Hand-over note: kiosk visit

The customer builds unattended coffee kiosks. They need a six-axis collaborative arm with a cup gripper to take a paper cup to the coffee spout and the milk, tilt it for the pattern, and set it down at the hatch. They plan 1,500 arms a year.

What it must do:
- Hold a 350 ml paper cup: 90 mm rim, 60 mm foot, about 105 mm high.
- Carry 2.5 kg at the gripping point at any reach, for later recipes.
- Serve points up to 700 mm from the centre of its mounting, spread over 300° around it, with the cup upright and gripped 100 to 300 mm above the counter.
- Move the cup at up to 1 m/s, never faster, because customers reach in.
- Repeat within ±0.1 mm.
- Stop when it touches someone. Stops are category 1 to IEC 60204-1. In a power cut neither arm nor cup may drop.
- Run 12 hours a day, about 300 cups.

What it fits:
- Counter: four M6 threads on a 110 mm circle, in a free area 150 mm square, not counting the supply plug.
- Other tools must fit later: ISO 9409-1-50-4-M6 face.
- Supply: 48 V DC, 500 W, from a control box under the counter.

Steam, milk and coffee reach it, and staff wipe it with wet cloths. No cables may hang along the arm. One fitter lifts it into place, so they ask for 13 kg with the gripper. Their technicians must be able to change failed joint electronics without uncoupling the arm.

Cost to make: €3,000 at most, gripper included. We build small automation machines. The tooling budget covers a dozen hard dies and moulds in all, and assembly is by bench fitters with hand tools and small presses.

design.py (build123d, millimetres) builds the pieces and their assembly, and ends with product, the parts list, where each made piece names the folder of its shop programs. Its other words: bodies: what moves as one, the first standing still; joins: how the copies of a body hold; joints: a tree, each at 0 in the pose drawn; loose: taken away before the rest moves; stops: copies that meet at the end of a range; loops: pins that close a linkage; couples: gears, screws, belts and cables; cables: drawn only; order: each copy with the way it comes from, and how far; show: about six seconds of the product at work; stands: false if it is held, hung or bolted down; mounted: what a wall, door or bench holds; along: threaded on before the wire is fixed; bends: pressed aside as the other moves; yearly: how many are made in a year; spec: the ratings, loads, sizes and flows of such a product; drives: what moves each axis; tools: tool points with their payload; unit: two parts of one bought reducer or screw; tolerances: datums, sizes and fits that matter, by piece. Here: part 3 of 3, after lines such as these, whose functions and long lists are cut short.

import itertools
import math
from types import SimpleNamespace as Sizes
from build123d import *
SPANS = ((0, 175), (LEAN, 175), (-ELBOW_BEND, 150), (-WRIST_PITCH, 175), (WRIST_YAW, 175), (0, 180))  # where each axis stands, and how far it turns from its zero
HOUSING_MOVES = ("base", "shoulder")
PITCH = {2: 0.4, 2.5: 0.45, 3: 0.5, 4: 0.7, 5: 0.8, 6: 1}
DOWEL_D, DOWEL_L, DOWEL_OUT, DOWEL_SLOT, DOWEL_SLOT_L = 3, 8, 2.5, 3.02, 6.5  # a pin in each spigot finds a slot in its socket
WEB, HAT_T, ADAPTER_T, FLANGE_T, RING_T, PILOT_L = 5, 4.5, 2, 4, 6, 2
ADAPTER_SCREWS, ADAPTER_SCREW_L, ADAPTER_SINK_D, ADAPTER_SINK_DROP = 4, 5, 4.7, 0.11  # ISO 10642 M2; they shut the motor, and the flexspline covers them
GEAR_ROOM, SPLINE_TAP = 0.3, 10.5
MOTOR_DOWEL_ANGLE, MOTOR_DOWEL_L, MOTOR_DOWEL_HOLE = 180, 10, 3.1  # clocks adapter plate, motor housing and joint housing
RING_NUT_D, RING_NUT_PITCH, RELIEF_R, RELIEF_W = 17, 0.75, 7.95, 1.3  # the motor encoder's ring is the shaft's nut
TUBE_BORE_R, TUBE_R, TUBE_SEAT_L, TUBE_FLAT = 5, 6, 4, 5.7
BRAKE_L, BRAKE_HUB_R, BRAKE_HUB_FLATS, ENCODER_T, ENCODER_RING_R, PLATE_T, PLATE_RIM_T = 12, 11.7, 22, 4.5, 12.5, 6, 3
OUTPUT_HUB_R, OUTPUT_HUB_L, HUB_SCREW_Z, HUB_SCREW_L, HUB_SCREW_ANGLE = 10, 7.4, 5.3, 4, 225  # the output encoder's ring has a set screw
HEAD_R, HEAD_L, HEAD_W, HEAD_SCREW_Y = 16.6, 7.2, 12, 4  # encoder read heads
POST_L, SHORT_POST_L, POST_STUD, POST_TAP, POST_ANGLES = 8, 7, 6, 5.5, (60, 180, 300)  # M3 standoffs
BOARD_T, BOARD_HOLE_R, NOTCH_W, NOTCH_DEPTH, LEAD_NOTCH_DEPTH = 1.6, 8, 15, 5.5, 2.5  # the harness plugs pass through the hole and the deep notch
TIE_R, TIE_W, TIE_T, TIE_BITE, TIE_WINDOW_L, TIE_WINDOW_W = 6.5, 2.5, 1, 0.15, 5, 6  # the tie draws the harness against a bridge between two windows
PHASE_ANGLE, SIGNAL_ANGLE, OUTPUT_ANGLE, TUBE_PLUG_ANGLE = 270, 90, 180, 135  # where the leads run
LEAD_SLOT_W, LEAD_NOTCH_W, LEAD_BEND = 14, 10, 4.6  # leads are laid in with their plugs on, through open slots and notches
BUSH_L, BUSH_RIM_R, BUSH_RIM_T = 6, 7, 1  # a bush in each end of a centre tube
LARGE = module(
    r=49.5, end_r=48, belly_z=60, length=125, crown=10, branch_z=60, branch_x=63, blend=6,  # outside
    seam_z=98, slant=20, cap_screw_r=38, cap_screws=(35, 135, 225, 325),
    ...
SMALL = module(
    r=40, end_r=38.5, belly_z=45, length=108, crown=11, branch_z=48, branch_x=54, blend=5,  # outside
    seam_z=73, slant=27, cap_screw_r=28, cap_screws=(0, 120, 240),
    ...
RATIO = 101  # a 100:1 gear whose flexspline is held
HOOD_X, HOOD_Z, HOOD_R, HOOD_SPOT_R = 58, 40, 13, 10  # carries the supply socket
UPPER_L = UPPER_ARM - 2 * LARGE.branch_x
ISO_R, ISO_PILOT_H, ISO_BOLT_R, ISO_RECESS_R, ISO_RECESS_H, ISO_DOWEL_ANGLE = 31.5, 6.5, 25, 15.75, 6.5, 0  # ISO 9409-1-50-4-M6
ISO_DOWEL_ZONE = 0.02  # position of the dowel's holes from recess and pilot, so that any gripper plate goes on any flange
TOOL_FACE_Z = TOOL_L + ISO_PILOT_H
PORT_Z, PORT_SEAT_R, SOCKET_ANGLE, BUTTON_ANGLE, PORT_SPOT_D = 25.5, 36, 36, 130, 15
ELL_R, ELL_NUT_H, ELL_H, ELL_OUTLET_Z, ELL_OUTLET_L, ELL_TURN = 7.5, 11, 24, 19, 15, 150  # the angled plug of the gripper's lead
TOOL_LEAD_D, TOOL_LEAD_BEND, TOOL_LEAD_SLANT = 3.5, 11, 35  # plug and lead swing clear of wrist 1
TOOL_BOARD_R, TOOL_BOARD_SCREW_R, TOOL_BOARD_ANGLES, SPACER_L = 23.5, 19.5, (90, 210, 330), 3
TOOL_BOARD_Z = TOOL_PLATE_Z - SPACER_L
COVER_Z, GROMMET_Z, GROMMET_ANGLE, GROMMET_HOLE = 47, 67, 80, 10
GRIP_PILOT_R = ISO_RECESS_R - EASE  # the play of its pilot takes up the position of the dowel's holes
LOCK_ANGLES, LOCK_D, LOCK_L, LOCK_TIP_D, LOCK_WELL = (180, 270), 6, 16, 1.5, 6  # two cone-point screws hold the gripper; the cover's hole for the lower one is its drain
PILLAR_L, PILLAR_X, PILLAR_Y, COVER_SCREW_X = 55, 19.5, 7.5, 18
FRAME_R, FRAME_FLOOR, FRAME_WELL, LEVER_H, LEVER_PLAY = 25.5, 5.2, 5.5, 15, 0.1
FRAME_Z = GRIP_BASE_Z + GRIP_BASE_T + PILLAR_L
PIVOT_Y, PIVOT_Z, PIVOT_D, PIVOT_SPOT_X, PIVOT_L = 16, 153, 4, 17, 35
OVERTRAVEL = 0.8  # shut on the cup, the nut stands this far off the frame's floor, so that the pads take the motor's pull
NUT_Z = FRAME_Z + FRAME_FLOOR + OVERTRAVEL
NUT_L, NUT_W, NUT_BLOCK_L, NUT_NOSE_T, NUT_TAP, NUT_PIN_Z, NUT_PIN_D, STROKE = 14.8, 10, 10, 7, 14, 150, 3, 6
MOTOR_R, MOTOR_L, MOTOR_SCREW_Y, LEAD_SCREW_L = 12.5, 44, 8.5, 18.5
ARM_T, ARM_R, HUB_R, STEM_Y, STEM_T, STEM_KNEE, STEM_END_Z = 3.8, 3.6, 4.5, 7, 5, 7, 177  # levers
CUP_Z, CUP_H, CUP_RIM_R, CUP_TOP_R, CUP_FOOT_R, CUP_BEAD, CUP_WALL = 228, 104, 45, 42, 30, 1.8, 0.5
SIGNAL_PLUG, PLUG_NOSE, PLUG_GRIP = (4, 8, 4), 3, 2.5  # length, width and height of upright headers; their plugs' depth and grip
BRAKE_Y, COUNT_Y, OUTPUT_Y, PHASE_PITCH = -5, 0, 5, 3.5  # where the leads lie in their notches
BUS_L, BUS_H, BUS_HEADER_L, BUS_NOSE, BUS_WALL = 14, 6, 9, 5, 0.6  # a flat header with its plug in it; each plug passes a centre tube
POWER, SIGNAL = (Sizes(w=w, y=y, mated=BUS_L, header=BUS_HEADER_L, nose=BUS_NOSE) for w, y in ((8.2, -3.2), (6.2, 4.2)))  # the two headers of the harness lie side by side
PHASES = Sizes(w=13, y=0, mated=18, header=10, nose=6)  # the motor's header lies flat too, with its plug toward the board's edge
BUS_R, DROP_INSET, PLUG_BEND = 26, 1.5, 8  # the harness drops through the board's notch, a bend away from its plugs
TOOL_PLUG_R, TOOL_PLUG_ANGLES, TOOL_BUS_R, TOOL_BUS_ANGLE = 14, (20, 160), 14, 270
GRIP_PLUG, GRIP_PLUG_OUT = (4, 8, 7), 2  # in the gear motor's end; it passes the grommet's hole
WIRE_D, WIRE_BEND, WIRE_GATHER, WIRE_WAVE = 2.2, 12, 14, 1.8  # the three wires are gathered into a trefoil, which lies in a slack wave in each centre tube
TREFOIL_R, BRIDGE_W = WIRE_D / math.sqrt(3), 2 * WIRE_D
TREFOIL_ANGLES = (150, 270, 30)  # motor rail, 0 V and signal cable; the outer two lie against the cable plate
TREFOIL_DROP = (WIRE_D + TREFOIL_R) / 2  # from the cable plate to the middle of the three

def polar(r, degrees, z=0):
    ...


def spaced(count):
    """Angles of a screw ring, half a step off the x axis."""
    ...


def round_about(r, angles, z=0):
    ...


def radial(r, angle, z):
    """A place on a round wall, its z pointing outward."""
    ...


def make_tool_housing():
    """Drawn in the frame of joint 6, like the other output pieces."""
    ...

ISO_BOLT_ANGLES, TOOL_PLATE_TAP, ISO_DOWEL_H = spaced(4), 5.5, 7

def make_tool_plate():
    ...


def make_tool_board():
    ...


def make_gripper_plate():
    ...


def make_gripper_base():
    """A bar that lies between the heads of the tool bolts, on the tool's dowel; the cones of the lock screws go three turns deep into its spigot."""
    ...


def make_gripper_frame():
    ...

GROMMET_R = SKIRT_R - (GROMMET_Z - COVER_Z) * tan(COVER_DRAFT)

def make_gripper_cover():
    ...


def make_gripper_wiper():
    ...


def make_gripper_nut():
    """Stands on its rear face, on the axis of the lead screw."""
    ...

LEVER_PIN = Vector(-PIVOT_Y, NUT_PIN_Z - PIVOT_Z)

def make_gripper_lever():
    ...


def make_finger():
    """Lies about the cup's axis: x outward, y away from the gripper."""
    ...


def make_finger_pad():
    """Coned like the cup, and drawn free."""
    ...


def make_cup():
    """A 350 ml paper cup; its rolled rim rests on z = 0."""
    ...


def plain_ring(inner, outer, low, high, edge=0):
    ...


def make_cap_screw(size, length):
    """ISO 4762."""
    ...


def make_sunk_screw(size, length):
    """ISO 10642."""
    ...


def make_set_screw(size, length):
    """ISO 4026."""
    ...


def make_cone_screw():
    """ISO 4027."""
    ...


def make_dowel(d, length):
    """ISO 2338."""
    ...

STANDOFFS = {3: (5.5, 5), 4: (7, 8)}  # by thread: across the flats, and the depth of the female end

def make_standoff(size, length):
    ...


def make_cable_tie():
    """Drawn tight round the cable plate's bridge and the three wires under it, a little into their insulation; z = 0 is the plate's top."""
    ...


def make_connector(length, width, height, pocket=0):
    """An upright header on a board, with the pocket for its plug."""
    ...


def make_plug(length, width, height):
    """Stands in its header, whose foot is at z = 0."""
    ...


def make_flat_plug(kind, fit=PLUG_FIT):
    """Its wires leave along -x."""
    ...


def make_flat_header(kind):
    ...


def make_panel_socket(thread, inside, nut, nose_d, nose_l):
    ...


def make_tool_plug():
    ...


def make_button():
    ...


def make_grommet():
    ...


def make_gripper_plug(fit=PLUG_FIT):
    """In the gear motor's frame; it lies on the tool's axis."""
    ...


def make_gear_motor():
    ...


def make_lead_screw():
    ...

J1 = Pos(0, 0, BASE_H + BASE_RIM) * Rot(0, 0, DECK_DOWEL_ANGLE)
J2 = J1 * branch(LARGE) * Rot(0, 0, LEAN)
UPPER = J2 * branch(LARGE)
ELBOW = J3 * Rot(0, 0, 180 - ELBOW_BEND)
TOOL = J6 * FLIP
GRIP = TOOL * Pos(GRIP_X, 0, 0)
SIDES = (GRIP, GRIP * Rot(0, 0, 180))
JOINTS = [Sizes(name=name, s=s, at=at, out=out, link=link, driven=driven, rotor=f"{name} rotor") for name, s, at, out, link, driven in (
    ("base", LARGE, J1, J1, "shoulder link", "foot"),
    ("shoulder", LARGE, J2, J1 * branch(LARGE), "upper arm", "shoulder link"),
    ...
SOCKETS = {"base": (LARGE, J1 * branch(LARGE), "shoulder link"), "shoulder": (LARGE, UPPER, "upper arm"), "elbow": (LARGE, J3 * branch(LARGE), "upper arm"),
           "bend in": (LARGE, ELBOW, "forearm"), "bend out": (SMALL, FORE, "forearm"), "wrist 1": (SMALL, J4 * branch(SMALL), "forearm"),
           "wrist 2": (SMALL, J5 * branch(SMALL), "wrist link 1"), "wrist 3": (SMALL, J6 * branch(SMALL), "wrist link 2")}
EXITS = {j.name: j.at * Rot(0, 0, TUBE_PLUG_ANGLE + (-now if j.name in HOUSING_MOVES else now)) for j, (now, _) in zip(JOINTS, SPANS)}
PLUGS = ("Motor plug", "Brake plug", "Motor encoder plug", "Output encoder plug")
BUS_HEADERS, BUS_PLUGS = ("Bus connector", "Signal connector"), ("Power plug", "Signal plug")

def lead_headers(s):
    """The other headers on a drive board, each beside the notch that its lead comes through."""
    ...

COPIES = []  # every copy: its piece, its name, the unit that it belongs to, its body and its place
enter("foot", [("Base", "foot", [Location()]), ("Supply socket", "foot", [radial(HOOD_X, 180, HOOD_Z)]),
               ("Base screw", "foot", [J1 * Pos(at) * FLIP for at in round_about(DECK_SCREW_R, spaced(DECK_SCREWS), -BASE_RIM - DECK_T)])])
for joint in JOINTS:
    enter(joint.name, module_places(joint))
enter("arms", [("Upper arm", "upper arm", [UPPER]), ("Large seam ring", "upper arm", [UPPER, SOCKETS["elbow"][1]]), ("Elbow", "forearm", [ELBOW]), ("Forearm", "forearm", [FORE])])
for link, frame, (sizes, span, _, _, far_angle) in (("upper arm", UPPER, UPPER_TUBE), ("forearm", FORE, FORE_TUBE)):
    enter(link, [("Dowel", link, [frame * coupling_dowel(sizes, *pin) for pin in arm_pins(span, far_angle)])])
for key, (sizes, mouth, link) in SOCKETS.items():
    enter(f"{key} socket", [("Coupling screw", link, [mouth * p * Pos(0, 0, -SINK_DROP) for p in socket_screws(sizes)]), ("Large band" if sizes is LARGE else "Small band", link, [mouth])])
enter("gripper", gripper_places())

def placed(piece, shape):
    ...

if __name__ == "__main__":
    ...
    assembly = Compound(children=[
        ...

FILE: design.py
        *placed("Cable tie", make_cable_tie()),  # Cable tie
        *placed("Bus connector", make_flat_header(POWER)),  # Bus connector
        *placed("Signal connector", make_flat_header(SIGNAL)),  # Signal connector
        *placed("Power plug", make_flat_plug(POWER)),  # Power plug
        *placed("Signal plug", make_flat_plug(SIGNAL)),  # Signal plug
        *placed("Motor connector", make_flat_header(PHASES)),  # Motor connector
        *placed("Brake connector", make_connector(*SIGNAL_PLUG, PLUG_NOSE)),  # Brake connector
        *placed("Encoder connector", make_connector(*SIGNAL_PLUG, PLUG_NOSE)),  # Encoder connector
        *placed("Motor plug", make_flat_plug(PHASES)),  # Motor plug
        *placed("Brake plug", make_plug(*SIGNAL_PLUG)),  # Brake plug
        *placed("Motor encoder plug", make_plug(*SIGNAL_PLUG)),  # Motor encoder plug
        *placed("Output encoder plug", make_plug(*SIGNAL_PLUG)),  # Output encoder plug
        *placed("Tool connector", make_connector(*SIGNAL_PLUG)),  # Tool connector
        *placed("Gear screw", make_cap_screw(3, 30)),  # Gear screw
        *placed("Spline screw", make_cap_screw(3, 20)),  # Spline screw
        *placed("Brake screw", make_cap_screw(2.5, 16)),  # Brake screw
        *placed("Encoder screw", make_cap_screw(2, 10)),  # Encoder screw
        *placed("Plate screw", make_cap_screw(3, 6)),  # Plate screw
        *placed("Cap screw", make_cap_screw(3, 5)),  # Cap screw
        *placed("Adapter screw", make_sunk_screw(2, ADAPTER_SCREW_L)),  # Adapter screw
        *placed("Coupling screw", make_sunk_screw(3, 8)),  # Coupling screw
        *placed("Base screw", make_cap_screw(4, 12)),  # Base screw
        *placed("Hub screw", make_set_screw(2.5, HUB_SCREW_L)),  # Hub screw
        *placed("Dowel", make_dowel(DOWEL_D, DOWEL_L)),  # Dowel
        *placed("Motor dowel", make_dowel(DOWEL_D, MOTOR_DOWEL_L)),  # Motor dowel
        *placed("Tool housing", make_tool_housing()),  # Tool housing
        *placed("Tool plate", make_tool_plate()),  # Tool plate
        *placed("Tool board", make_tool_board()),  # Tool board
        *placed("Flange screw", make_sunk_screw(3, 8)),  # Flange screw
        *placed("Tool socket", make_panel_socket(10, 10, 13, 8, 6)),  # Tool socket
        *placed("Tool plug", make_tool_plug()),  # Tool plug
        *placed("Button", make_button()),  # Button
        *placed("Spacer", plain_ring(1.35, 2.5, 0, SPACER_L)),  # Spacer
        *placed("Board screw", make_cap_screw(2.5, 10)),  # Board screw
        *placed("Gripper plate", make_gripper_plate()),  # Gripper plate
        *placed("Gripper base", make_gripper_base()),  # Gripper base
        *placed("Gripper frame", make_gripper_frame()),  # Gripper frame
        *placed("Gripper cover", make_gripper_cover()),  # Gripper cover
        *placed("Gripper wiper", make_gripper_wiper()),  # Gripper wiper
        *placed("Gripper nut", make_gripper_nut()),  # Gripper nut
        *placed("Gripper lever", make_gripper_lever()),  # Gripper lever
        *placed("Finger", make_finger()),  # Finger
        *placed("Finger pad", make_finger_pad()),  # Finger pad
        *placed("Gear motor", make_gear_motor()),  # Gear motor
        *placed("Gripper plug", make_gripper_plug()),  # Gripper plug
        *placed("Lead screw", make_lead_screw()),  # Lead screw
        *placed("Pillar", make_standoff(4, PILLAR_L)),  # Pillar
        *placed("Tool dowel", make_dowel(6, 24)),  # Tool dowel
        *placed("Pivot pin", make_dowel(PIVOT_D, PIVOT_L)),  # Pivot pin
        *placed("Nut pin", make_dowel(NUT_PIN_D, 14)),  # Nut pin
        *placed("Tool bolt", make_cap_screw(6, 20)),  # Tool bolt
        *placed("Lock screw", make_cone_screw()),  # Lock screw
        *placed("Frame screw", make_cap_screw(4, 40)),  # Frame screw
        *placed("Motor screw", make_cap_screw(3, 10)),  # Motor screw
        *placed("Cover screw", make_sunk_screw(3, 8)),  # Cover screw
        *placed("Finger screw", make_cap_screw(2.5, 6)),  # Finger screw
        *placed("Grommet", make_grommet()),  # Grommet
        *placed("Cup", make_cup()),  # Cup
    ])


# ================================================================ the product
def names(unit, *pieces):
    return [c.name for c in COPIES if c.unit == unit and c.piece in pieces]


def one(unit, piece):
    return names(unit, piece)[0]


def point(frame, *xyz):
    return [round(v, 3) for v in (frame * Pos(*xyz)).position]


def way(frame, *xyz):
    return [round(v, 5) for v in ((frame * Pos(*xyz)).position - frame.position).normalized()]


def size_of(j):
    return "Large" if j.s is LARGE else "Small"


def made(material, finish, *pieces):
    return {name: {"folder": name.lower().replace(" ", "_"), "material": material, "finish": finish} for name in pieces}


def bought(what, material, finish, grams, *threads):
    return {"bought": what, "material": material, "finish": finish, "grams": grams, **({"threads": list(threads)} if threads else {})}


def thread(d, start, end, male=False, pitch=None):
    return {"male": male, "d": d, "pitch": pitch or PITCH[d], "from": list(start), "to": list(end)}


def standoff(size, length, material, finish, grams):
    return bought(f"hex standoff M{size} x {length}, male and female", material, finish, grams,
                  thread(size, (0, 0, 0), (0, 0, -POST_STUD), male=True), thread(size, (0, 0, length), (0, 0, length - STANDOFFS[size][1])))


def both(*pieces):
    return [f"{size} {name}" for size in ("Large", "Small") for name in pieces]


STEEL, PLASTIC = "bearing steel 100Cr6", "PBT-GF30"
PIECES = {
    **made("aluminium A380", "#8b8f93 paint", "Base"),
    **made("aluminium A380", "white paint", "Elbow", *both("housing")),
    **made("aluminium 6061-T6", "white paint", "Upper arm", "Forearm"),
    **made("PC-ABS", "white plastic", "Gripper cover", *both("cap")),
    **made("rubber NBR", "black rubber", "Finger pad", *both("seam ring")),
    **made("silicone", "white plastic", "Gripper wiper", *both("band")),
    **made("foam", "#d8d8d8 plastic", *both("cap gasket")),
    **made("aluminium 6061-T6", "aluminium", "Base flange", "Tool housing", "Tool plate", "Gripper plate", "Gripper frame",
           *both("output flange", "adapter plate", "motor housing", "encoder plate")),
    **made("aluminium 7075-T6", "aluminium", "Gripper base", "Gripper lever"),
    **made("alloy steel 42CrMo4", "steel", *both("motor shaft")),
    **made("stainless steel 420", "stainless steel", *both("centre tube")),
    **made("stainless steel 304", "chrome", "Finger"),
    **made("aluminium 5052-H32", "aluminium", *both("cable plate")),
    **made("brass C360", "brass", "Gripper nut"),
    **made("FR4", "green plastic", "Tool board", *both("drive board")),

    **{name: {"bought": standard} for name, standard in (
        ("Gear screw", "ISO4762 M3x30"), ("Spline screw", "ISO4762 M3x20"), ("Brake screw", "ISO4762 M2.5x16"), ("Encoder screw", "ISO4762 M2x10"),
        ("Plate screw", "ISO4762 M3x6"), ("Cap screw", "ISO4762 M3x5"), ("Coupling screw", "ISO10642 M3x8"), ("Base screw", "ISO4762 M4x12"),
        ("Adapter screw", "ISO10642 M2x5"), ("Board screw", "ISO4762 M2.5x10"), ("Tool bolt", "ISO4762 M6x20"), ("Frame screw", "ISO4762 M4x40"),
        ("Motor screw", "ISO4762 M3x10"), ("Cover screw", "ISO10642 M3x8"),
        ("Hub screw", "ISO4026 M2.5x4"), ("Dowel", "ISO2338 3x8"), ("Motor dowel", "ISO2338 3x10"), ("Tool dowel", "ISO2338 6x24"),
        ("Large bearing inner ring", "BEARING 6804"), ("Large bearing outer ring", "BEARING 6804"),
        ("Tube bearing inner ring", "BEARING 6801"), ("Tube bearing outer ring", "BEARING 6801"),
        ("Large adapter O-ring", "ORING 74x1"), ("Small adapter O-ring", "ORING 54x1"), ("Large flange O-ring", "ORING 54x1"), ("Small flange O-ring", "ORING 37x1"))},
    **{name: {"bought": standard, "material": "stainless steel 303", "finish": "stainless steel"} for name, standard in (
        ("Pivot pin", "ISO2338 4x35"), ("Nut pin", "ISO2338 3x14"), ("Flange screw", "ISO10642 M3x8"), ("Finger screw", "ISO4762 M2.5x6"))},
    "Lock screw": bought("cone-point set screw ISO 4027 M6 x 16, 45H, with a nylon locking patch", "alloy steel 42CrMo4", "zinc steel", 2.5,
                         thread(LOCK_D, (0, 0, 0), (0, 0, (LOCK_D - LOCK_TIP_D) / 2 - LOCK_L), male=True)),
    "Small bearing inner ring": bought("thin ball bearing 6704-2Z, 20 x 27 x 4", STEEL, "steel", 2.5),
    "Small bearing outer ring": bought("thin ball bearing 6704-2Z, 20 x 27 x 4", STEEL, "steel", 3.5),
    "Shaft seal": bought("radial shaft seal 20 x 26 x 4, FKM", "rubber FKM", "#5a3a28 plastic", 2),
    "Tube seal": bought("radial shaft seal 12 x 16 x 3, FKM", "rubber FKM", "#5a3a28 plastic", 0.5),
    "Tube bush": bought("slit snap bush 9 x 10 x 6, with a flared mouth", "PA6", "white plastic", 0.2),
    "Harness grip": bought("slit strain-relief plug for a 10 mm hole and three 2.2 mm wires", "rubber EPDM", "black rubber", 0.6),
    "Motor encoder ring": bought("magnetic encoder ring 25 mm, 64 poles, on a self-locking ring nut M17 x 0.75 with a nylon patch", "stainless steel 430", "blackened steel", 8,
                                 thread(RING_NUT_D, (0, 0, 0), (0, 0, ENCODER_T), pitch=RING_NUT_PITCH)),
    "Output encoder ring": bought("absolute magnetic encoder ring 25 mm, 19 bit, on a 12 mm hub", "stainless steel 430", "blackened steel", 14,
                                  thread(2.5, (OUTPUT_HUB_R, 0, HUB_SCREW_Z), (TUBE_R, 0, HUB_SCREW_Z))),
    "Encoder head": bought("magnetic encoder read head, 3.3 V 20 mA, SPI, with lead", PLASTIC, "black plastic", 1.5,
                           *(thread(2, (HEAD_R, y, 0), (HEAD_R, y, ENCODER_T)) for y in (HEAD_SCREW_Y, -HEAD_SCREW_Y))),
    "Large wave washer": bought("wave spring washer 28 x 31.7, free height 2.2, 50 N at 0.8", "spring steel", "blackened steel", 0.4),
    "Small wave washer": bought("wave spring washer 23 x 26.7, free height 1.8, 25 N at 0.8", "spring steel", "blackened steel", 0.3),
    "Standoff": standoff(3, POST_L, "brass C360", "brass", 1.7),
    "Short standoff": standoff(3, SHORT_POST_L, "brass C360", "brass", 1.5),
    "Pillar": standoff(4, PILLAR_L, "stainless steel 303", "stainless steel", 18),
    "Spacer": bought("nylon spacer 2.7 x 5 x 3", "PA6", "white plastic", 0.1),
    "Cable tie": bought("cable tie 2.5 x 100, cut off at its head", "PA6", "black plastic", 0.2),
    "Bus connector": bought("angled 2-pole header, 3.5 mm pitch, 15 A", PLASTIC, "#d8b020 plastic", 1),
    "Power plug": bought("keyed 2-pole crimp plug with friction lock, 3.5 mm pitch, 15 A", PLASTIC, "#d8b020 plastic", 1),
    "Signal connector": bought("angled 4-pole header, 2 mm pitch, 2 A", PLASTIC, "white plastic", 0.4),
    "Signal plug": bought("keyed 4-pole crimp plug with friction lock, 2 mm pitch, 2 A", PLASTIC, "white plastic", 0.3),
    "Tool connector": bought("6-pole header with keyed plug, 2 mm pitch, 2 A", PLASTIC, "white plastic", 0.3),
    "Motor connector": bought("angled 5-pole header, 3 poles of 12 A at 3.5 mm pitch and 2 of 1 A between them", PLASTIC, "#2e7d4f plastic", 1.3),
    "Motor plug": bought("keyed 5-pole crimp plug with friction lock, 3 poles of 12 A at 3.5 mm pitch and 2 of 1 A between them", PLASTIC, "#2e7d4f plastic", 1.3),
    "Brake connector": bought("upright 2-pole header, 2 mm pitch, 1 A", PLASTIC, "white plastic", 0.2),
    "Brake plug": bought("keyed 2-pole crimp plug with friction lock, 2 mm pitch, 1 A", PLASTIC, "white plastic", 0.2),
    "Encoder connector": bought("upright 6-pole header, 2 mm pitch", PLASTIC, "white plastic", 0.2),
    **{name: bought("keyed 6-pole crimp plug with friction lock, 2 mm pitch", PLASTIC, "white plastic", 0.2) for name in ("Motor encoder plug", "Output encoder plug", "Gripper plug")},
    "Supply socket": bought("M16 panel socket, 2 poles of 48 V 15 A and 4 of 2 A, earthed through its shell", "brass C360", "blackened steel", 22, thread(16, (0, 0, 0), (0, 0, -12), True, 1)),
    "Tool socket": bought("M8 panel socket, 8 poles, 30 V 1.5 A", "brass C360", "chrome", 7, thread(10, (0, 0, 0), (0, 0, -10), True, 0.75), thread(8, (0, 0, 2), (0, 0, 8), True, 1)),
    "Tool plug": bought("M8 moulded angled plug, 8 poles, keyed", "TPU", "black plastic", 10, thread(8, (0, 0, 2.2), (0, 0, 8), pitch=1)),
    "Button": bought("12 mm push button with green lamp, 3.3 V 10 mA", "stainless steel 303", "#7fe0b8 plastic", 6, thread(12, (0, 0, 0), (0, 0, -10), True, 0.75)),
    "Grommet": bought("strain-relief grommet for a 3.5 mm cable", "rubber EPDM", "black rubber", 1),
    "Gear motor": bought("25 mm gear motor 24 V 6.5 W, 0.1 N m, 330 rpm, with open-collector Hall encoder for 4 to 28 V, 6-pole socket, thrust bearing and M5 screw shaft", "mild steel S235", "steel", 95,
                         *(thread(3, (0, y, 0), (0, y, -5.5)) for y in (MOTOR_SCREW_Y, -MOTOR_SCREW_Y))),
    "Cup": {**bought("paper cup 350 ml", "card", "#b9824a paint", 11), "inside": "white paint", "prop": True}}
PIECES["Lead screw"] = bought(PIECES["Gear motor"]["bought"], "stainless steel 303", "steel", 4, thread(5, (0, 0, 3), (0, 0, LEAD_SCREW_L), male=True))
for size, sizes, gear, motor, brake, grams in (
        ("Large", LARGE, "size 20", "68 mm, 48 V 280 W, 0.9 N m, 3000 rpm", "54 mm, 48 V 7 W, 1.2 N m", (95, 95, 100, 260, 260, 300, 105, 170, 12, 10)),
        ("Small", SMALL, "size 14", "50 mm, 48 V 100 W, 0.25 N m, 4000 rpm", "42 mm, 48 V 4 W, 0.4 N m", (35, 55, 45, 125, 135, 125, 30, 90, 5, 10))):
    reducer = f"strain wave reducer {gear}, 100:1, hat type, 19 mm D-bore, with crossed roller output bearing"
    holding = f"spring-applied brake {brake}, its disc floating on a square hub"
    servo = f"frameless servo motor {motor}, with class F windings and a 120 C PTC thermistor in each phase"
    for (name, what, material, finish), mass in zip((
            ("wave generator", reducer, STEEL, "steel"), ("flexspline", reducer, STEEL, "steel"), ("circular spline", reducer, STEEL, "blackened steel"),
            ("roller inner ring", reducer, STEEL, "steel"), ("roller outer ring", reducer, STEEL, "steel"),
            ("stator", servo, "electrical steel M270-35A", "copper"),
            ("rotor", servo, "stainless steel 430", "blackened steel"),
            ("brake magnet", holding, "mild steel S235", "zinc steel"), ("brake disc", holding, "mild steel S235", "blackened steel"),
            ("brake hub", holding, "steel C45", "steel")), grams):
        PIECES[f"{size} {name}"] = bought(what, material, finish, mass)
    PIECES[f"{size} roller inner ring"]["threads"] = [thread(3, (x, y, z), (x, y, z + SPLINE_TAP)) for x, y, z in round_about(sizes.spline_screw_r, spaced(sizes.spline_screws), sizes.spline_t)]

HEADERS = (*BUS_HEADERS, *lead_headers(LARGE))
GEAR_UNIT = ("flexspline", "circular spline", "roller inner ring", "roller outer ring")


def flange_of(j):
    return names(j.name, "Base flange", "Tool housing", f"{size_of(j)} output flange")[0]


def mated(unit, plugs, headers):
    return [[plug, header, "press"] for plug, header in zip(names(unit, *plugs), names(unit, *headers))]


def module_joins(j):
    part = lambda name: one(j.name, f"{size_of(j)} {name}")
    shared = lambda name: one(j.name, name)
    shaft, tube = part("motor shaft"), part("centre tube")
    return [[part("stator"), part("motor housing"), "glue"], [part("rotor"), shaft, "glue"], [tube, flange_of(j), "glue"], [part("cap gasket"), part("cap"), "glue"],
            *([piece, shaft, "press"] for piece in names(j.name, f"{size_of(j)} wave generator", f"{size_of(j)} bearing inner ring", "Tube seal")),
            [shared("Shaft seal"), part("adapter plate"), "press"], [shared("Tube bearing outer ring"), part("encoder plate"), "press"],
            [part("adapter plate"), part("motor housing"), "press"],
            [shared("Motor dowel"), part("motor housing"), "press"], *([pin, flange_of(j), "press"] for pin in names(j.name, "Dowel")),
            [shared("Tube bush"), tube, "press"], [shared("Harness grip"), tube, "press"], [shared("Cable tie"), part("cable plate"), "tie"],
            *mated(j.name, BUS_PLUGS + PLUGS, HEADERS), *([header, part("drive board"), "solder"] for header in names(j.name, *HEADERS))]


# ---------------------------------------------------------------- order of assembly; every screw but those of the caps, the cable plates and the gripper's cover is set with thread-locker or has a locking patch
def put(copies, frame=None, direction=(0, 0, 1), travel=30):
    step = {"put": [copies] if isinstance(copies, str) else copies}
    return step | ({"from": way(frame, *direction), "travel": travel} if frame else {})


def driven_in(unit, piece, travel=12):
    """Screws that each come in along their own axis."""
    return [put(c.name, c.at, travel=travel) for c in COPIES if c.unit == unit and c.piece == piece]


def group(name, *steps):
    return {"group": name, "steps": list(steps)}


def plugged(unit, end, kinds=tuple(zip(BUS_PLUGS, (POWER, SIGNAL)))):
    """Flat plugs, as the two of a harness section, come down in front of their headers, and are pushed home."""
    plugs = [([c for c in COPIES if c.unit == unit and c.piece == piece][end], kind) for piece, kind in kinds]
    move = lambda c, *xyz: [round(v, 3) for v in (c.at * Pos(*xyz)).position - c.at.position]
    return [{"put": [c.name], "path": [move(c, -kind.nose - 0.5, 0, 0), move(c, 0, 0, 20)]} for c, kind in plugs]


def threaded(j):
    """With the joint at its zero, a harness section is drawn through the centre tube with its plugs on, untwisted; its bushes follow, and it is plugged in."""
    return [put(names(j.name, "Harness grip"), j.at, (0, 0, -1), 15), put(names(j.name, "Tube bush"), j.at, travel=20), *plugged(j.name, 1)]


def module_steps(j):
    """One joint module, built aside. Whatever is pressed on the motor shaft goes on while the shaft's other end stands on the anvil."""
    n, size = j.name, size_of(j)
    part = lambda *pieces: names(n, *(f"{size} {name}" for name in pieces))
    front = lambda copies, travel=40: put(copies, j.at, (0, 0, -1), travel)
    back = lambda copies, travel=40: put(copies, j.at, (0, 0, 1), travel)
    bearings = list(zip(part("bearing inner ring"), part("bearing outer ring")))
    heads, screws = names(n, "Encoder head"), names(n, "Encoder screw")
    return group(
        f"{n} joint",
        put(part("housing")),
        group(f"{n} motor",
              put(part("motor housing")), front(names(n, "Motor dowel")), front(part("stator")),
              group(f"{n} shaft",
                    put(part("motor shaft")), back(part("rotor"), 60), front(list(bearings[0])),
                    group(f"{n} adapter", put(part("adapter plate")), front(names(n, "Shaft seal")), front(part("adapter O-ring")), back(part("wave washer"))),
                    front(f"@{n} adapter"), front(part("wave generator")), front(names(n, "Tube seal"))),
              front(f"@{n} shaft", 70), front(names(n, "Adapter screw")), back(list(bearings[1])),
              back(part("brake magnet", "brake disc", "brake hub")), back(names(n, "Brake screw")), back(names(n, "Motor encoder ring")),
              group(f"{n} encoders", put(part("encoder plate")), back(names(n, "Tube bearing inner ring", "Tube bearing outer ring")),
                    front(heads[0]), back(screws[:2]), back(heads[1]), front(screws[2:])),
              back(f"@{n} encoders"), back(names(n, "Standoff"))),
        front(f"@{n} motor", 115), front(part(*GEAR_UNIT)), front(names(n, "Gear screw"), 45),
        group(f"{n} output", put(flange_of(j)), back(part("centre tube")), back(part("flange O-ring"), 120), back(part("seam ring"), 120),
              *([front(names(n, "Dowel"))] if n == "base" else driven_in(n, "Dowel"))),
        front(f"@{n} output", 115), front(names(n, "Spline screw"), 60), back(names(n, "Output encoder ring")), *driven_in(n, "Hub screw", 8),
        group(f"{n} board", put(part("drive board")), *(back(names(n, header)) for header in HEADERS)),
        back(f"@{n} board"), back(names(n, "Short standoff")), *plugged(n, 0, [(PLUGS[0], PHASES)]), back(names(n, *PLUGS[1:]), 15),
        *([] if n == "base" else threaded(j)))


def closing_steps(j):
    """Once the arm is coupled: the section that comes up the branch is plugged in; then the cable plate, its tie, and the cap with its gasket."""
    n, size = j.name, size_of(j)
    return [*plugged(n, 0), put(names(n, f"{size} cable plate"), j.at), put(names(n, "Plate screw"), j.at), {"put": names(n, "Cable tie"), "in_place": "tied"},
            group(f"{n} lid", put(names(n, f"{size} cap")), put(names(n, f"{size} cap gasket"), j.at, (0, 0, -1), 60)),
            put(f"@{n} lid", j.at, travel=60), put(names(n, "Cap screw"), j.at, travel=15)]


def coupled(key, copy, travel=30):
    """A spigot goes into its socket, or a socket over its spigot; then the screws, and the band that is stretched over them."""
    return [put(copy, SOCKETS[key][1], (0, 0, 1 if travel > 0 else -1), abs(travel)), *driven_in(f"{key} socket", "Coupling screw"),
            {"put": names(f"{key} socket", "Large band", "Small band"), "in_place": "opened"}]  # the band is a closed sleeve, stretched and rolled into place


def gripper_steps():
    """The gripper, built and tried aside; its lead goes through the cover with the plug on, and is plugged in through the open skirt."""
    g = lambda *pieces: names("gripper", *pieces)
    out = lambda copies, travel=40: put(copies, TOOL, (0, 0, 1), travel)
    back = lambda copies, travel=30: put(copies, TOOL, (0, 0, -1), travel)
    levers, fingers, pads, screws = g("Gripper lever"), g("Finger"), g("Finger pad"), g("Finger screw")
    steps = [put(g("Gripper base")), out(g("Pillar")),
             group("gripper works", put(g("Gripper frame")), back(g("Gear motor", "Lead screw")), out(g("Motor screw")),
                   group("crosshead", put(g("Gripper nut")), put(g("Nut pin"), TOOL, (1, 0, 0), 20),
                         *(put(lever, side, (-1, 0, 0), 25) for lever, side in zip(levers, SIDES))),
                   out("@crosshead"), put(g("Pivot pin"), TOOL, (1, 0, 0), 45)),
             out("@gripper works"), out(g("Frame screw"), 50), out(g("Gripper wiper"), 20), out(g("Gripper cover"), 135), out(g("Cover screw")),
             back(g("Gripper plug"), 45), *driven_in("gripper", "Grommet", 15)]
    for k, side in enumerate(SIDES):
        steps += [group(f"finger {k + 1}", put(fingers[k]), put(pads[k], side, (0, -1, 0), 20)),
                  put(f"@finger {k + 1}", side, (0, 1, 0)), put(screws[2 * k:2 * k + 2], side, (0, 1, 0), 10)]
    return group("whole gripper", *steps)


def tool_steps():
    g = lambda *pieces: names("gripper", *pieces)
    out = lambda copies, travel=40: put(copies, TOOL, (0, 0, 1), travel)
    back = lambda copies, travel=30: put(copies, TOOL, (0, 0, -1), travel)
    return [*driven_in("gripper", "Tool socket", 20), *driven_in("gripper", "Button", 20),
            group("tool face", put(g("Tool plate")), *driven_in("gripper", "Dowel"), back(g("Spacer")),
                  group("tool electronics", put(g("Tool board")), *(back(g(header)) for header in (*BUS_HEADERS, "Tool connector"))),
                  back("@tool electronics"), back(g("Board screw")), *plugged("gripper", 0)),
            out("@tool face"), *driven_in("gripper", "Flange screw"),
            group("gripper adapter", put(g("Gripper plate")), back(g("Tool dowel"))),
            out("@gripper adapter"), out(g("Tool bolt")),
            gripper_steps(), out("@whole gripper"), *driven_in("gripper", "Lock screw", 30), *driven_in("gripper", "Tool plug", 20), put(g("Cup"), TOOL, (1, 0, 0), 120)]


ORDER = [put("Base-1"), *driven_in("foot", "Supply socket", 20), *map(module_steps, JOINTS),
         put("@base joint", J1), put(names("foot", "Base screw"), J1, (0, 0, -1), 20), *threaded(JOINTS[0]),
         *coupled("base", "@shoulder joint"),
         group("upper tube", put("Upper arm-1"), *(put(ring, UPPER, (0, 0, z), 20) for ring, z in zip(names("arms", "Large seam ring"), (-1, 1))), *driven_in("upper arm", "Dowel")),
         *coupled("shoulder", "@upper tube"), *coupled("elbow", "@elbow joint", -30),
         group("fore tube", put("Forearm-1"), *driven_in("forearm", "Dowel"), *coupled("bend out", "Elbow-1", -30)),
         *coupled("bend in", "@fore tube", -30),
         *coupled("wrist 1", "@wrist 1 joint", -30), *coupled("wrist 2", "@wrist 2 joint", -30), *coupled("wrist 3", "@wrist 3 joint", -30),
         *(step for j in JOINTS for step in closing_steps(j)),
         *tool_steps()]

# The control box under the counter gives three rails from one 48 V, 500 W supply, to the supply socket, whose shell earths the base:
#   motor rail, 9.3 A, fused at 15 A. The two-channel stop relay (stop button, door switches, and the controller when a winding is hot or a drive board silent) cuts it; it closes through a precharge resistor,
#     and the braking resistor, which works from 54 V, lies on the arm's side of the relay. Only the six bridges hang on it.
#   safe rail, 0.8 A, fused at 1.6 A, on contacts of its own in that relay. It alone feeds the brakes and the gate drivers, and no motor can feed it back,
#     so that cutting it closes all brakes and takes the torque off whatever the controllers do. A hold-to-run key in the box feeds it
#     with the motor rail off, so that one person can free an axis and move it by hand.
#   logic rail, 0.3 A, fused at 1 A and never cut: controllers, encoders, CAN and gripper live through a stop.
# A stop is of category 1 (IEC 60204-1): the relay's instant contacts make the drives ramp down and close their brakes under torque,
#   and its delayed contacts cut the motor rail and the safe rail 0.4 s later.
# The harness (motor rail and 0 V in 1.5 mm2 on the power plug; the other two rails and the CAN pair in 0.14 mm2 on the signal plug) runs in seven
#   finished sections from board to board. In each centre tube it twists between the rubber grip and the cable tie, in a braided PTFE sleeve.
#   Grip and tie are in line at the joint's zero, so the twist is the same both ways; it takes 0.1 of the wave's 0.8 of slack, and never reaches a crimp.
# On each drive board: logic rail -> 3.3 V 0.15 A for the controller with its crystal, the CAN transceiver and both encoders; safe rail -> diode -> 12 V for the gate drivers.
#   Motor: three-phase bridge with electrolytic store, 6.4 A (10 A peak) on joints 1 to 3, 2.5 A (5 A peak) on the wrist; phase lead to the motor plug.
#   Thermistors: the three of a motor in series, by two thin wires in the same plug; a broken wire reads as a hot winding.
#   Brake: resettable fuse and low-side switch on the safe rail, 48 V 0.15 A (0.08 A on the wrist); lead to the brake plug.
#     The coil discharges into a 33 V suppressor behind a diode, so that the brake drops quickly.
#   Motor encoder and output encoder: SPI inputs, each by its own lead to an encoder plug. A joint's zero is stored in its board
#     on a fixture that takes the module by its flange's pin and its housing's slot, so that modules can be exchanged.
# On the tool board: logic rail -> resettable fuse -> 24 V for the gripper's H-bridge (0.15 A shutting, 0.29 A opening), and 3.3 V for the controller, the button and its lamp.
#   Gripper motor and its encoder: lead to the tool socket, then the tool plug, the black lead outside and the gripper plug.
#   Each live pole of that socket has a suppressor and bears 24 V: the encoder is fed from the 24 V through a fuse of its own,
#     and its two counts reach the controller through blocking diodes and RC filters.
PLUG_WIRES = (POWER.y - PHASE_PITCH / 2, POWER.y + PHASE_PITCH / 2, SIGNAL.y)
INWARD, OUTWARD, RISING, FALLING = (-1, 0, 0), (1, 0, 0), (0, 0, 1), (0, 0, -1)


def station(body, frame, at, heading, fan=0, gather=0):
    """A place on a cable's way. A harness's wires lie there as a trefoil, or fanned out so far along the frame's y toward their places in the plugs;
    gather is how much of that fan closes in a millimetre, and lay how far the trefoil turns in one."""
    return Sizes(body=body, at=Vector(point(frame, *at)), heading=Vector(way(frame, *heading)), across=Vector(way(frame, 0, 1, 0)), fan=fan, gather=gather, lay=0)


def backward(stations):
    return [Sizes(**{**vars(p), "heading": -p.heading}) for p in stations[::-1]]


def twisted(start, *run):
    """Along a run, the wires turn evenly from the way they lie at its start to the way they lie at its end."""
    *between, end = run
    first, last = (near.across.get_signed_angle(p.across, p.heading) for near, p in ((between[0], start), (between[-1], end)))
    lengths = list(itertools.accumulate((b.at - a.at).length for a, b in zip((start, *run), run)))
    rate = (last - first) / lengths[-1]
    turned = lambda p, angle: Sizes(**{**vars(p), "across": p.across.rotate(Axis((0, 0, 0), p.heading), angle), "lay": math.radians(rate)})
    return [start, *(turned(p, first + rate * length) for p, length in zip(between, lengths)), end]


def tube_run(j, *onward):
    """From a board's inner plugs up to the tie, down the centre tube in a wave, through the grip, and on to the place where the wires fan out again."""
    s, frame, bend = j.s, j.at * Rot(0, 0, TUBE_PLUG_ANGLE), 3 * WIRE_D + TREFOIL_R
    level, tied, inner = s.board_z + BOARD_T + BUS_H / 2, s.cable_plate_z - TREFOIL_DROP, BUSH_L - WEB
    rear, strap = BUS_R - BUS_L / 2, TIE_R + TIE_W / 2
    held = [station(j.link, frame, (rear, 0, level), INWARD, 1),
            station(j.link, frame, ((rear + strap) / 2, 0, (level + tied) / 2), (strap - rear, 0, 2 * (tied - level)), 0.5, 2 / (rear - strap)),
            *(station(j.link, frame, (r, 0, tied), INWARD) for r in (strap, TIE_R))]
    wave = [station(j.link, frame, (x, 0, tied - bend - (tied - bend - inner) * k / 5), FALLING) for k, x in enumerate((TIE_R - bend, WIRE_WAVE, -WIRE_WAVE, 0))]
    grip = [station(j.driven, EXITS[j.name], (0, 0, z), FALLING) for z in (inner, -WEB - BUSH_RIM_T)]
    return [*held, *twisted(*wave, grip[0]), *twisted(grip[1], *onward)]


def branch_run(j):
    """From a board's outer plugs through its notch, still fanned out; then, gathered, down beside the motor and out along the branch."""
    s, level = j.s, j.s.board_z + BOARD_T + BUS_H / 2
    place = lambda x, z, heading, fan=0: station(j.link, j.at * Rot(0, 0, 180), (DROP_INSET - s.board_r + x, 0, z), heading, fan)
    knee = WIRE_BEND * (1 - math.sqrt(0.5))
    return ([place(PLUG_BEND, level, INWARD, 1), place(0, level - PLUG_BEND, FALLING, 1)],
            [place(0, level - PLUG_BEND - WIRE_GATHER, FALLING), place(0, s.branch_z + WIRE_BEND, FALLING), place(-knee, s.branch_z + knee, (-1, 0, -1)), place(-WIRE_BEND, s.branch_z, INWARD)])


def cable(d, finish, stations, wire=None):
    def through(p):
        tight = spread = Vector()
        if wire is not None:
            x, y, _ = polar(TREFOIL_R, TREFOIL_ANGLES[wire])
            tight, spread = p.across * x + p.across.cross(p.heading) * y, p.across * PLUG_WIRES[wire]
        heading = p.heading + p.heading.cross(tight) * p.lay + (tight - spread) * p.gather
        return [p.body, [round(v, 2) for v in p.at + tight + (spread - tight) * p.fan], [round(v, 4) for v in heading.normalized()]]

    return {"d": d, "finish": finish, "through": [through(p) for p in stations]}


def module_leads(j):
    """From the motor, the brake and the two encoder heads up through the board's notches, and over into their plugs on top of it."""
    s, top, flat = j.s, j.s.board_z + BOARD_T + SIGNAL_PLUG[2] + PLUG_GRIP, j.s.board_z + BOARD_T + BUS_H / 2
    lead = lambda d, finish, angle, *places: cable(d, finish, [station(j.link, j.at * Rot(0, 0, angle), *place) for place in places])
    turn_in = lambda y, z: (((s.lead_r, y, z - LEAD_BEND), RISING), ((s.lead_r - LEAD_BEND, y, z), INWARD))

    def signal_lead(d, finish, y, start):
        turn_up = ((s.lead_r - LEAD_BEND, y, start[2]), OUTWARD), ((s.lead_r, y, start[2] + LEAD_BEND), RISING)
        return lead(d, finish, SIGNAL_ANGLE, (start, OUTWARD), *turn_up, *turn_in(y, top + LEAD_BEND), ((s.header_r, y, top), FALLING))

    return [*(lead(d, finish, PHASE_ANGLE, ((s.stator_r - 2.2, y, s.bulkhead_z - 1), RISING), ((s.lead_r, y, s.plate_z), RISING), *turn_in(y, flat))
              for d, finish, row in ((1.5, "#d86a1e plastic", (-PHASE_PITCH, 0, PHASE_PITCH)), (1, "white plastic", (-PHASE_PITCH / 2, PHASE_PITCH / 2)))  # phases; thermistors
              for y in row),
            signal_lead(1.4, "blue plastic", BRAKE_Y, (math.sqrt(s.brake_r ** 2 - BRAKE_Y ** 2), BRAKE_Y, s.brake_z + 5.5)),
            signal_lead(1.2, "grey plastic", COUNT_Y, (HEAD_R + HEAD_L / 2, COUNT_Y, s.plate_z - ENCODER_T / 2)),
            signal_lead(1.2, "grey plastic", OUTPUT_Y, (HEAD_W / 2, HEAD_R, s.plate_top + ENCODER_T / 2))]


def cables():
    base, shoulder, elbow, wrist_1, wrist_2, wrist_3 = JOINTS

    def up_to(j, source, *between):
        fanned, gathered = branch_run(j)
        return tube_run(source, *between, *backward(gathered)) + backward(fanned)

    inlet = [station("foot", Location(), *place) for place in (((0, 0, HOOD_Z + 25), FALLING), ((-25, 0, HOOD_Z), INWARD), ((12 - HOOD_X, 0, HOOD_Z), INWARD))]
    bend = [station("forearm", ELBOW * Rot(0, 0, 180), *place) for place in (((0, 0, -25), FALLING), ((-40, 0, -LARGE.branch_x), INWARD))]
    upper, lower = sum(branch_run(shoulder), []), backward(sum(branch_run(elbow), []))
    along = [station("upper arm", J2 * Rot(0, 0, 180), (-LARGE.branch_x - UPPER_L * k / 4, 0, LARGE.branch_z), INWARD) for k in (1, 2, 3)]
    port = lambda angle, r, z, heading, fan=0: station("tool", TOOL * Rot(0, 0, angle), (r, 0, z), heading, fan)
    # The three leads in the tool flange lie in loops, so that its plate can be drawn out before they are unplugged.
    face = TOOL_BOARD_Z - BOARD_T
    mouth, level, turn = TOOL_BUS_R + BUS_L / 2, face - BUS_H / 2, PLUG_BEND + 0.5
    tool = [port(TOOL_BUS_ANGLE, *place) for place in ((turn, WEB + BUSH_RIM_T + turn, OUTWARD), (mouth, level - 2 * turn, OUTWARD), (mouth + turn, level - turn, RISING, 1), (mouth, level, INWARD, 1))]
    sections = [tube_run(base, *inlet), up_to(base, shoulder), upper[:-1] + twisted(upper[-1], *along, lower[0]) + lower[1:],
                up_to(wrist_1, elbow, *bend), up_to(wrist_2, wrist_1), up_to(wrist_3, wrist_2), tube_run(wrist_3, *tool[:2]) + tool[2:]]
    harness = [cable(WIRE_D, finish, stations, wire) for stations in sections for wire, finish in enumerate(("red plastic", "black plastic", "#2e8b57 plastic"))]
    ports = [cable(1.6, "grey plastic", [port(a, PORT_SEAT_R - 10, PORT_Z, INWARD), port(b + side * 38, PORT_SEAT_R - 18, PORT_Z - 10, FALLING),
                                         port(b, TOOL_PLUG_R, PORT_Z - 10, RISING), port(b, TOOL_PLUG_R, face - SIGNAL_PLUG[2], RISING)])
             for a, b, side in zip((SOCKET_ANGLE, BUTTON_ANGLE), TOOL_PLUG_ANGLES, (1, -1))]
    outlet = TOOL * radial(PORT_SEAT_R, SOCKET_ANGLE, PORT_Z) * radial(ELL_OUTLET_L, ELL_TURN, ELL_OUTLET_Z)
    plug_z = FRAME_Z - MOTOR_L - GRIP_PLUG_OUT
    sweep, rise, _ = polar(1, TOOL_LEAD_SLANT)
    crest = station("tool", TOOL * Rot(0, 0, GROMMET_ANGLE), (GROMMET_R + 10 + TOOL_LEAD_BEND, -TOOL_LEAD_BEND * sweep, GROMMET_Z - TOOL_LEAD_BEND * rise), (0, sweep, rise))
    loop = [station("tool", outlet, (0, 0, 0), RISING), crest, port(GROMMET_ANGLE, GROMMET_R + 10, GROMMET_Z, INWARD),
            port(GROMMET_ANGLE, plug_z - GROMMET_Z, GROMMET_Z, INWARD), port(GROMMET_ANGLE, 0, plug_z, RISING)]
    return [*harness, *(lead for j in JOINTS for lead in module_leads(j)), *ports, cable(TOOL_LEAD_D, "black rubber", loop)]


def hinge(name, on, moves, frame, span=None, axis=(0, 0, 1), at=(0, 0, 0)):
    return {"name": name, "type": "hinge", "on": on, "moves": moves, "at": point(frame, *at), "axis": way(frame, *axis)} | ({"range": span} if span else {})


def pose(seconds, *angles, grip=0):
    return {"move": {**{j.name: angle for j, angle in zip(JOINTS, angles)}, "grip": grip}, "seconds": seconds}


SHUT, OPEN = (round(travel / PITCH[5] * 360) for travel in (-OVERTRAVEL, STROKE))
SWING = [math.degrees(math.atan((travel + LEVER_PIN.Y) / PIVOT_Y) - math.atan(LEVER_PIN.Y / PIVOT_Y)) for travel in (-OVERTRAVEL, STROKE)]

product = {
    "name": "Six-axis collaborative arm with cup gripper",
    "yearly": 1500,
    "pieces": PIECES,
    "bodies": {body: [c.name for c in COPIES if c.body == body] for body in dict.fromkeys(c.body for c in COPIES)},
    "joins": [*(join for j in JOINTS for join in module_joins(j)),
              *([pin, tube, "press"] for unit, tube in (("upper arm", "Upper arm-1"), ("forearm", "Forearm-1"), ("gripper", "Tool plate-1")) for pin in names(unit, "Dowel")),
              *([header, "Tool board-1", "solder"] for header in names("gripper", *BUS_HEADERS, "Tool connector")),
              *mated("gripper", BUS_PLUGS, BUS_HEADERS), ["Gripper plug-1", "Gear motor-1", "press"],
              ["Tool dowel-1", "Gripper plate-1", "press"], ["Nut pin-1", "Gripper nut-1", "press"], ["Grommet-1", "Gripper cover-1", "snap"],
              *([f"Pivot pin-{k}", "Gripper frame-1", "press"] for k in (1, 2)), *([f"Finger pad-{k}", f"Finger-{k}", "glue"] for k in (1, 2))],
    "joints": [*(hinge(j.name, *((j.driven, j.link) if j.name in HOUSING_MOVES else (j.link, j.driven)), j.at, [-turn - now, turn - now]) for j, (now, turn) in zip(JOINTS, SPANS)),
               *(hinge(j.rotor, j.link, j.rotor, j.at, at=(0, 0, j.s.stack_z)) for j in JOINTS),
               hinge("grip", "tool", "lead screw", GRIP, [SHUT, OPEN], (0, 0, -1), (0, 0, FRAME_Z)),
               {"name": "nut", "type": "slide", "on": "tool", "moves": "nut", "at": point(GRIP, 0, 0, NUT_Z), "axis": way(GRIP, 0, 0, 1), "range": [-OVERTRAVEL, STROKE]},
               *(hinge(body, "tool", body, side, SWING, (-1, 0, 0), (0, PIVOT_Y, PIVOT_Z)) for body, side in zip(("near finger", "far finger"), SIDES)),
               {"name": "cup", "type": "slide", "on": "tool", "moves": "cup", "at": point(GRIP, 0, 0, CUP_Z), "axis": way(GRIP, 1, 0, 0), "range": [0, 120], "loose": True}],
    "couples": [*({"follows": j.rotor, "drive": j.name, "ratio": -RATIO if j.name in HOUSING_MOVES else RATIO, "unit": True,
                   "between": names(j.name, f"{size_of(j)} wave generator") + names(j.name, f"{size_of(j)} {'flexspline' if j.name in HOUSING_MOVES else 'circular spline'}")} for j in JOINTS),
                {"follows": "nut", "drive": "grip", "ratio": PITCH[5] / 360, "between": ["Gripper nut-1", "Lead screw-1"]}],
    "stops": [{"joint": "nut", "at": -OVERTRAVEL, "between": ["Gripper nut-1", "Gripper frame-1"]}],  # met only with no cup in the fingers
    "bends": [["Gripper wiper-1", lever] for lever in names("gripper", "Gripper lever")],
    "loops": [{"between": [body, "nut"], "type": "slot", "at": point(side, (ARM_T - LEVER_H) / 2, 0, NUT_PIN_Z), "axis": way(side, 1, 0, 0), "along": way(side, 0, LEVER_PIN.X, LEVER_PIN.Y)}
              for body, side in zip(("near finger", "far finger"), SIDES)],
    # Large joints: the 64 N m that the gear bears on average are less than 0.9 N m x 101 at 72% gives; its peak is 107, and 10 A give 100.
    # Stretched out level, the arm asks 39 N m of the shoulder, 42 with a full cup and 59 with the payload.
    # Its brake holds 1.2 N m x 101 = 121 N m, twice that. The controller keeps the tool under 1 m/s, which is 71 degrees a second at that reach:
    # going down with the payload, the drive stops it in 5 degrees, and so does the brake alone, with 15 ms to drop, if the supply fails.
    # Close over the counter the controller brings it down slower, at a speed that is to be found by measuring.
    # Small joints: the gear's 14 N m are less than 0.25 N m x 101 gives.
    # Gripper: shutting with half its torque, the self-locking M5 screw pulls the nut with 110 N, which is 12 N at each pad; the full torque opens it.
    "drives": [*({"joint": j.name, "by": names(j.name, f"{size_of(j)} stator") + names(j.name, f"{size_of(j)} rotor"), "brake": True,
                  **({"rated": 64, "peak": 100, "speed": 178} if j.s is LARGE else {"rated": 14, "peak": 36, "speed": 237})} for j in JOINTS),
               {"joint": "grip", "by": ["Gear motor-1", "Lead screw-1"], "rated": 0.1, "peak": 0.11, "speed": 1980}],
    "tools": [{"on": "Tool plate-1", "at": point(GRIP, 0, 0, CUP_Z), "payload_kg": 2.5}],  # in the middle of the fingers
    "tolerances": {name: {"general": "ISO 2768-mK", "datums": [[-ISO_BOLT_R, 0, TOOL_FACE_Z], [-r, 0, TOOL_FACE_Z - ISO_RECESS_H / 2]],
                          "features": [{"at": [-r, 0, TOOL_FACE_Z - ISO_RECESS_H / 2], "size": fit},
                                       {"at": list(polar(ISO_BOLT_R, ISO_DOWEL_ANGLE, TOOL_FACE_Z + side * ISO_DOWEL_H / 2)), "size": "H7", "position": ISO_DOWEL_ZONE}]}
                   for name, r, fit, side in (("Tool plate", ISO_RECESS_R, "H7", -1), ("Gripper plate", GRIP_PILOT_R, "h8", 1))},
    "cables": cables(),
    "order": ORDER,
    "show": [pose(1.3, 50, -20, 12, -16.5, 20, 0),  # to the coffee spout
             pose(1.2, 5, -5, 25, 11.5, -25, 0),  # to the milk
             pose(0.5, 5, -5, 25, 11.5, -25, 25), pose(0.6, 5, -5, 25, 11.5, -25, -25),  # tilting for the pattern
             pose(1.8, -125, -55, 30, -33.5, -29, 0),  # to the hatch
             pose(1.4, -125, -55, 30, -33.5, -29, 0, grip=OPEN)],
    "stands": False,
    "mounted": ["Base-1"],
    # The 500 W are the supply's rating; serving cups, a joint loses an estimated 10 W through its aluminium housing.
    "spec": {"grams": 13000, "volts": 48, "watts": 500, "mates": [["Base-1", "PCD 110"], ["Tool plate-1", "PCD 50"]]}}
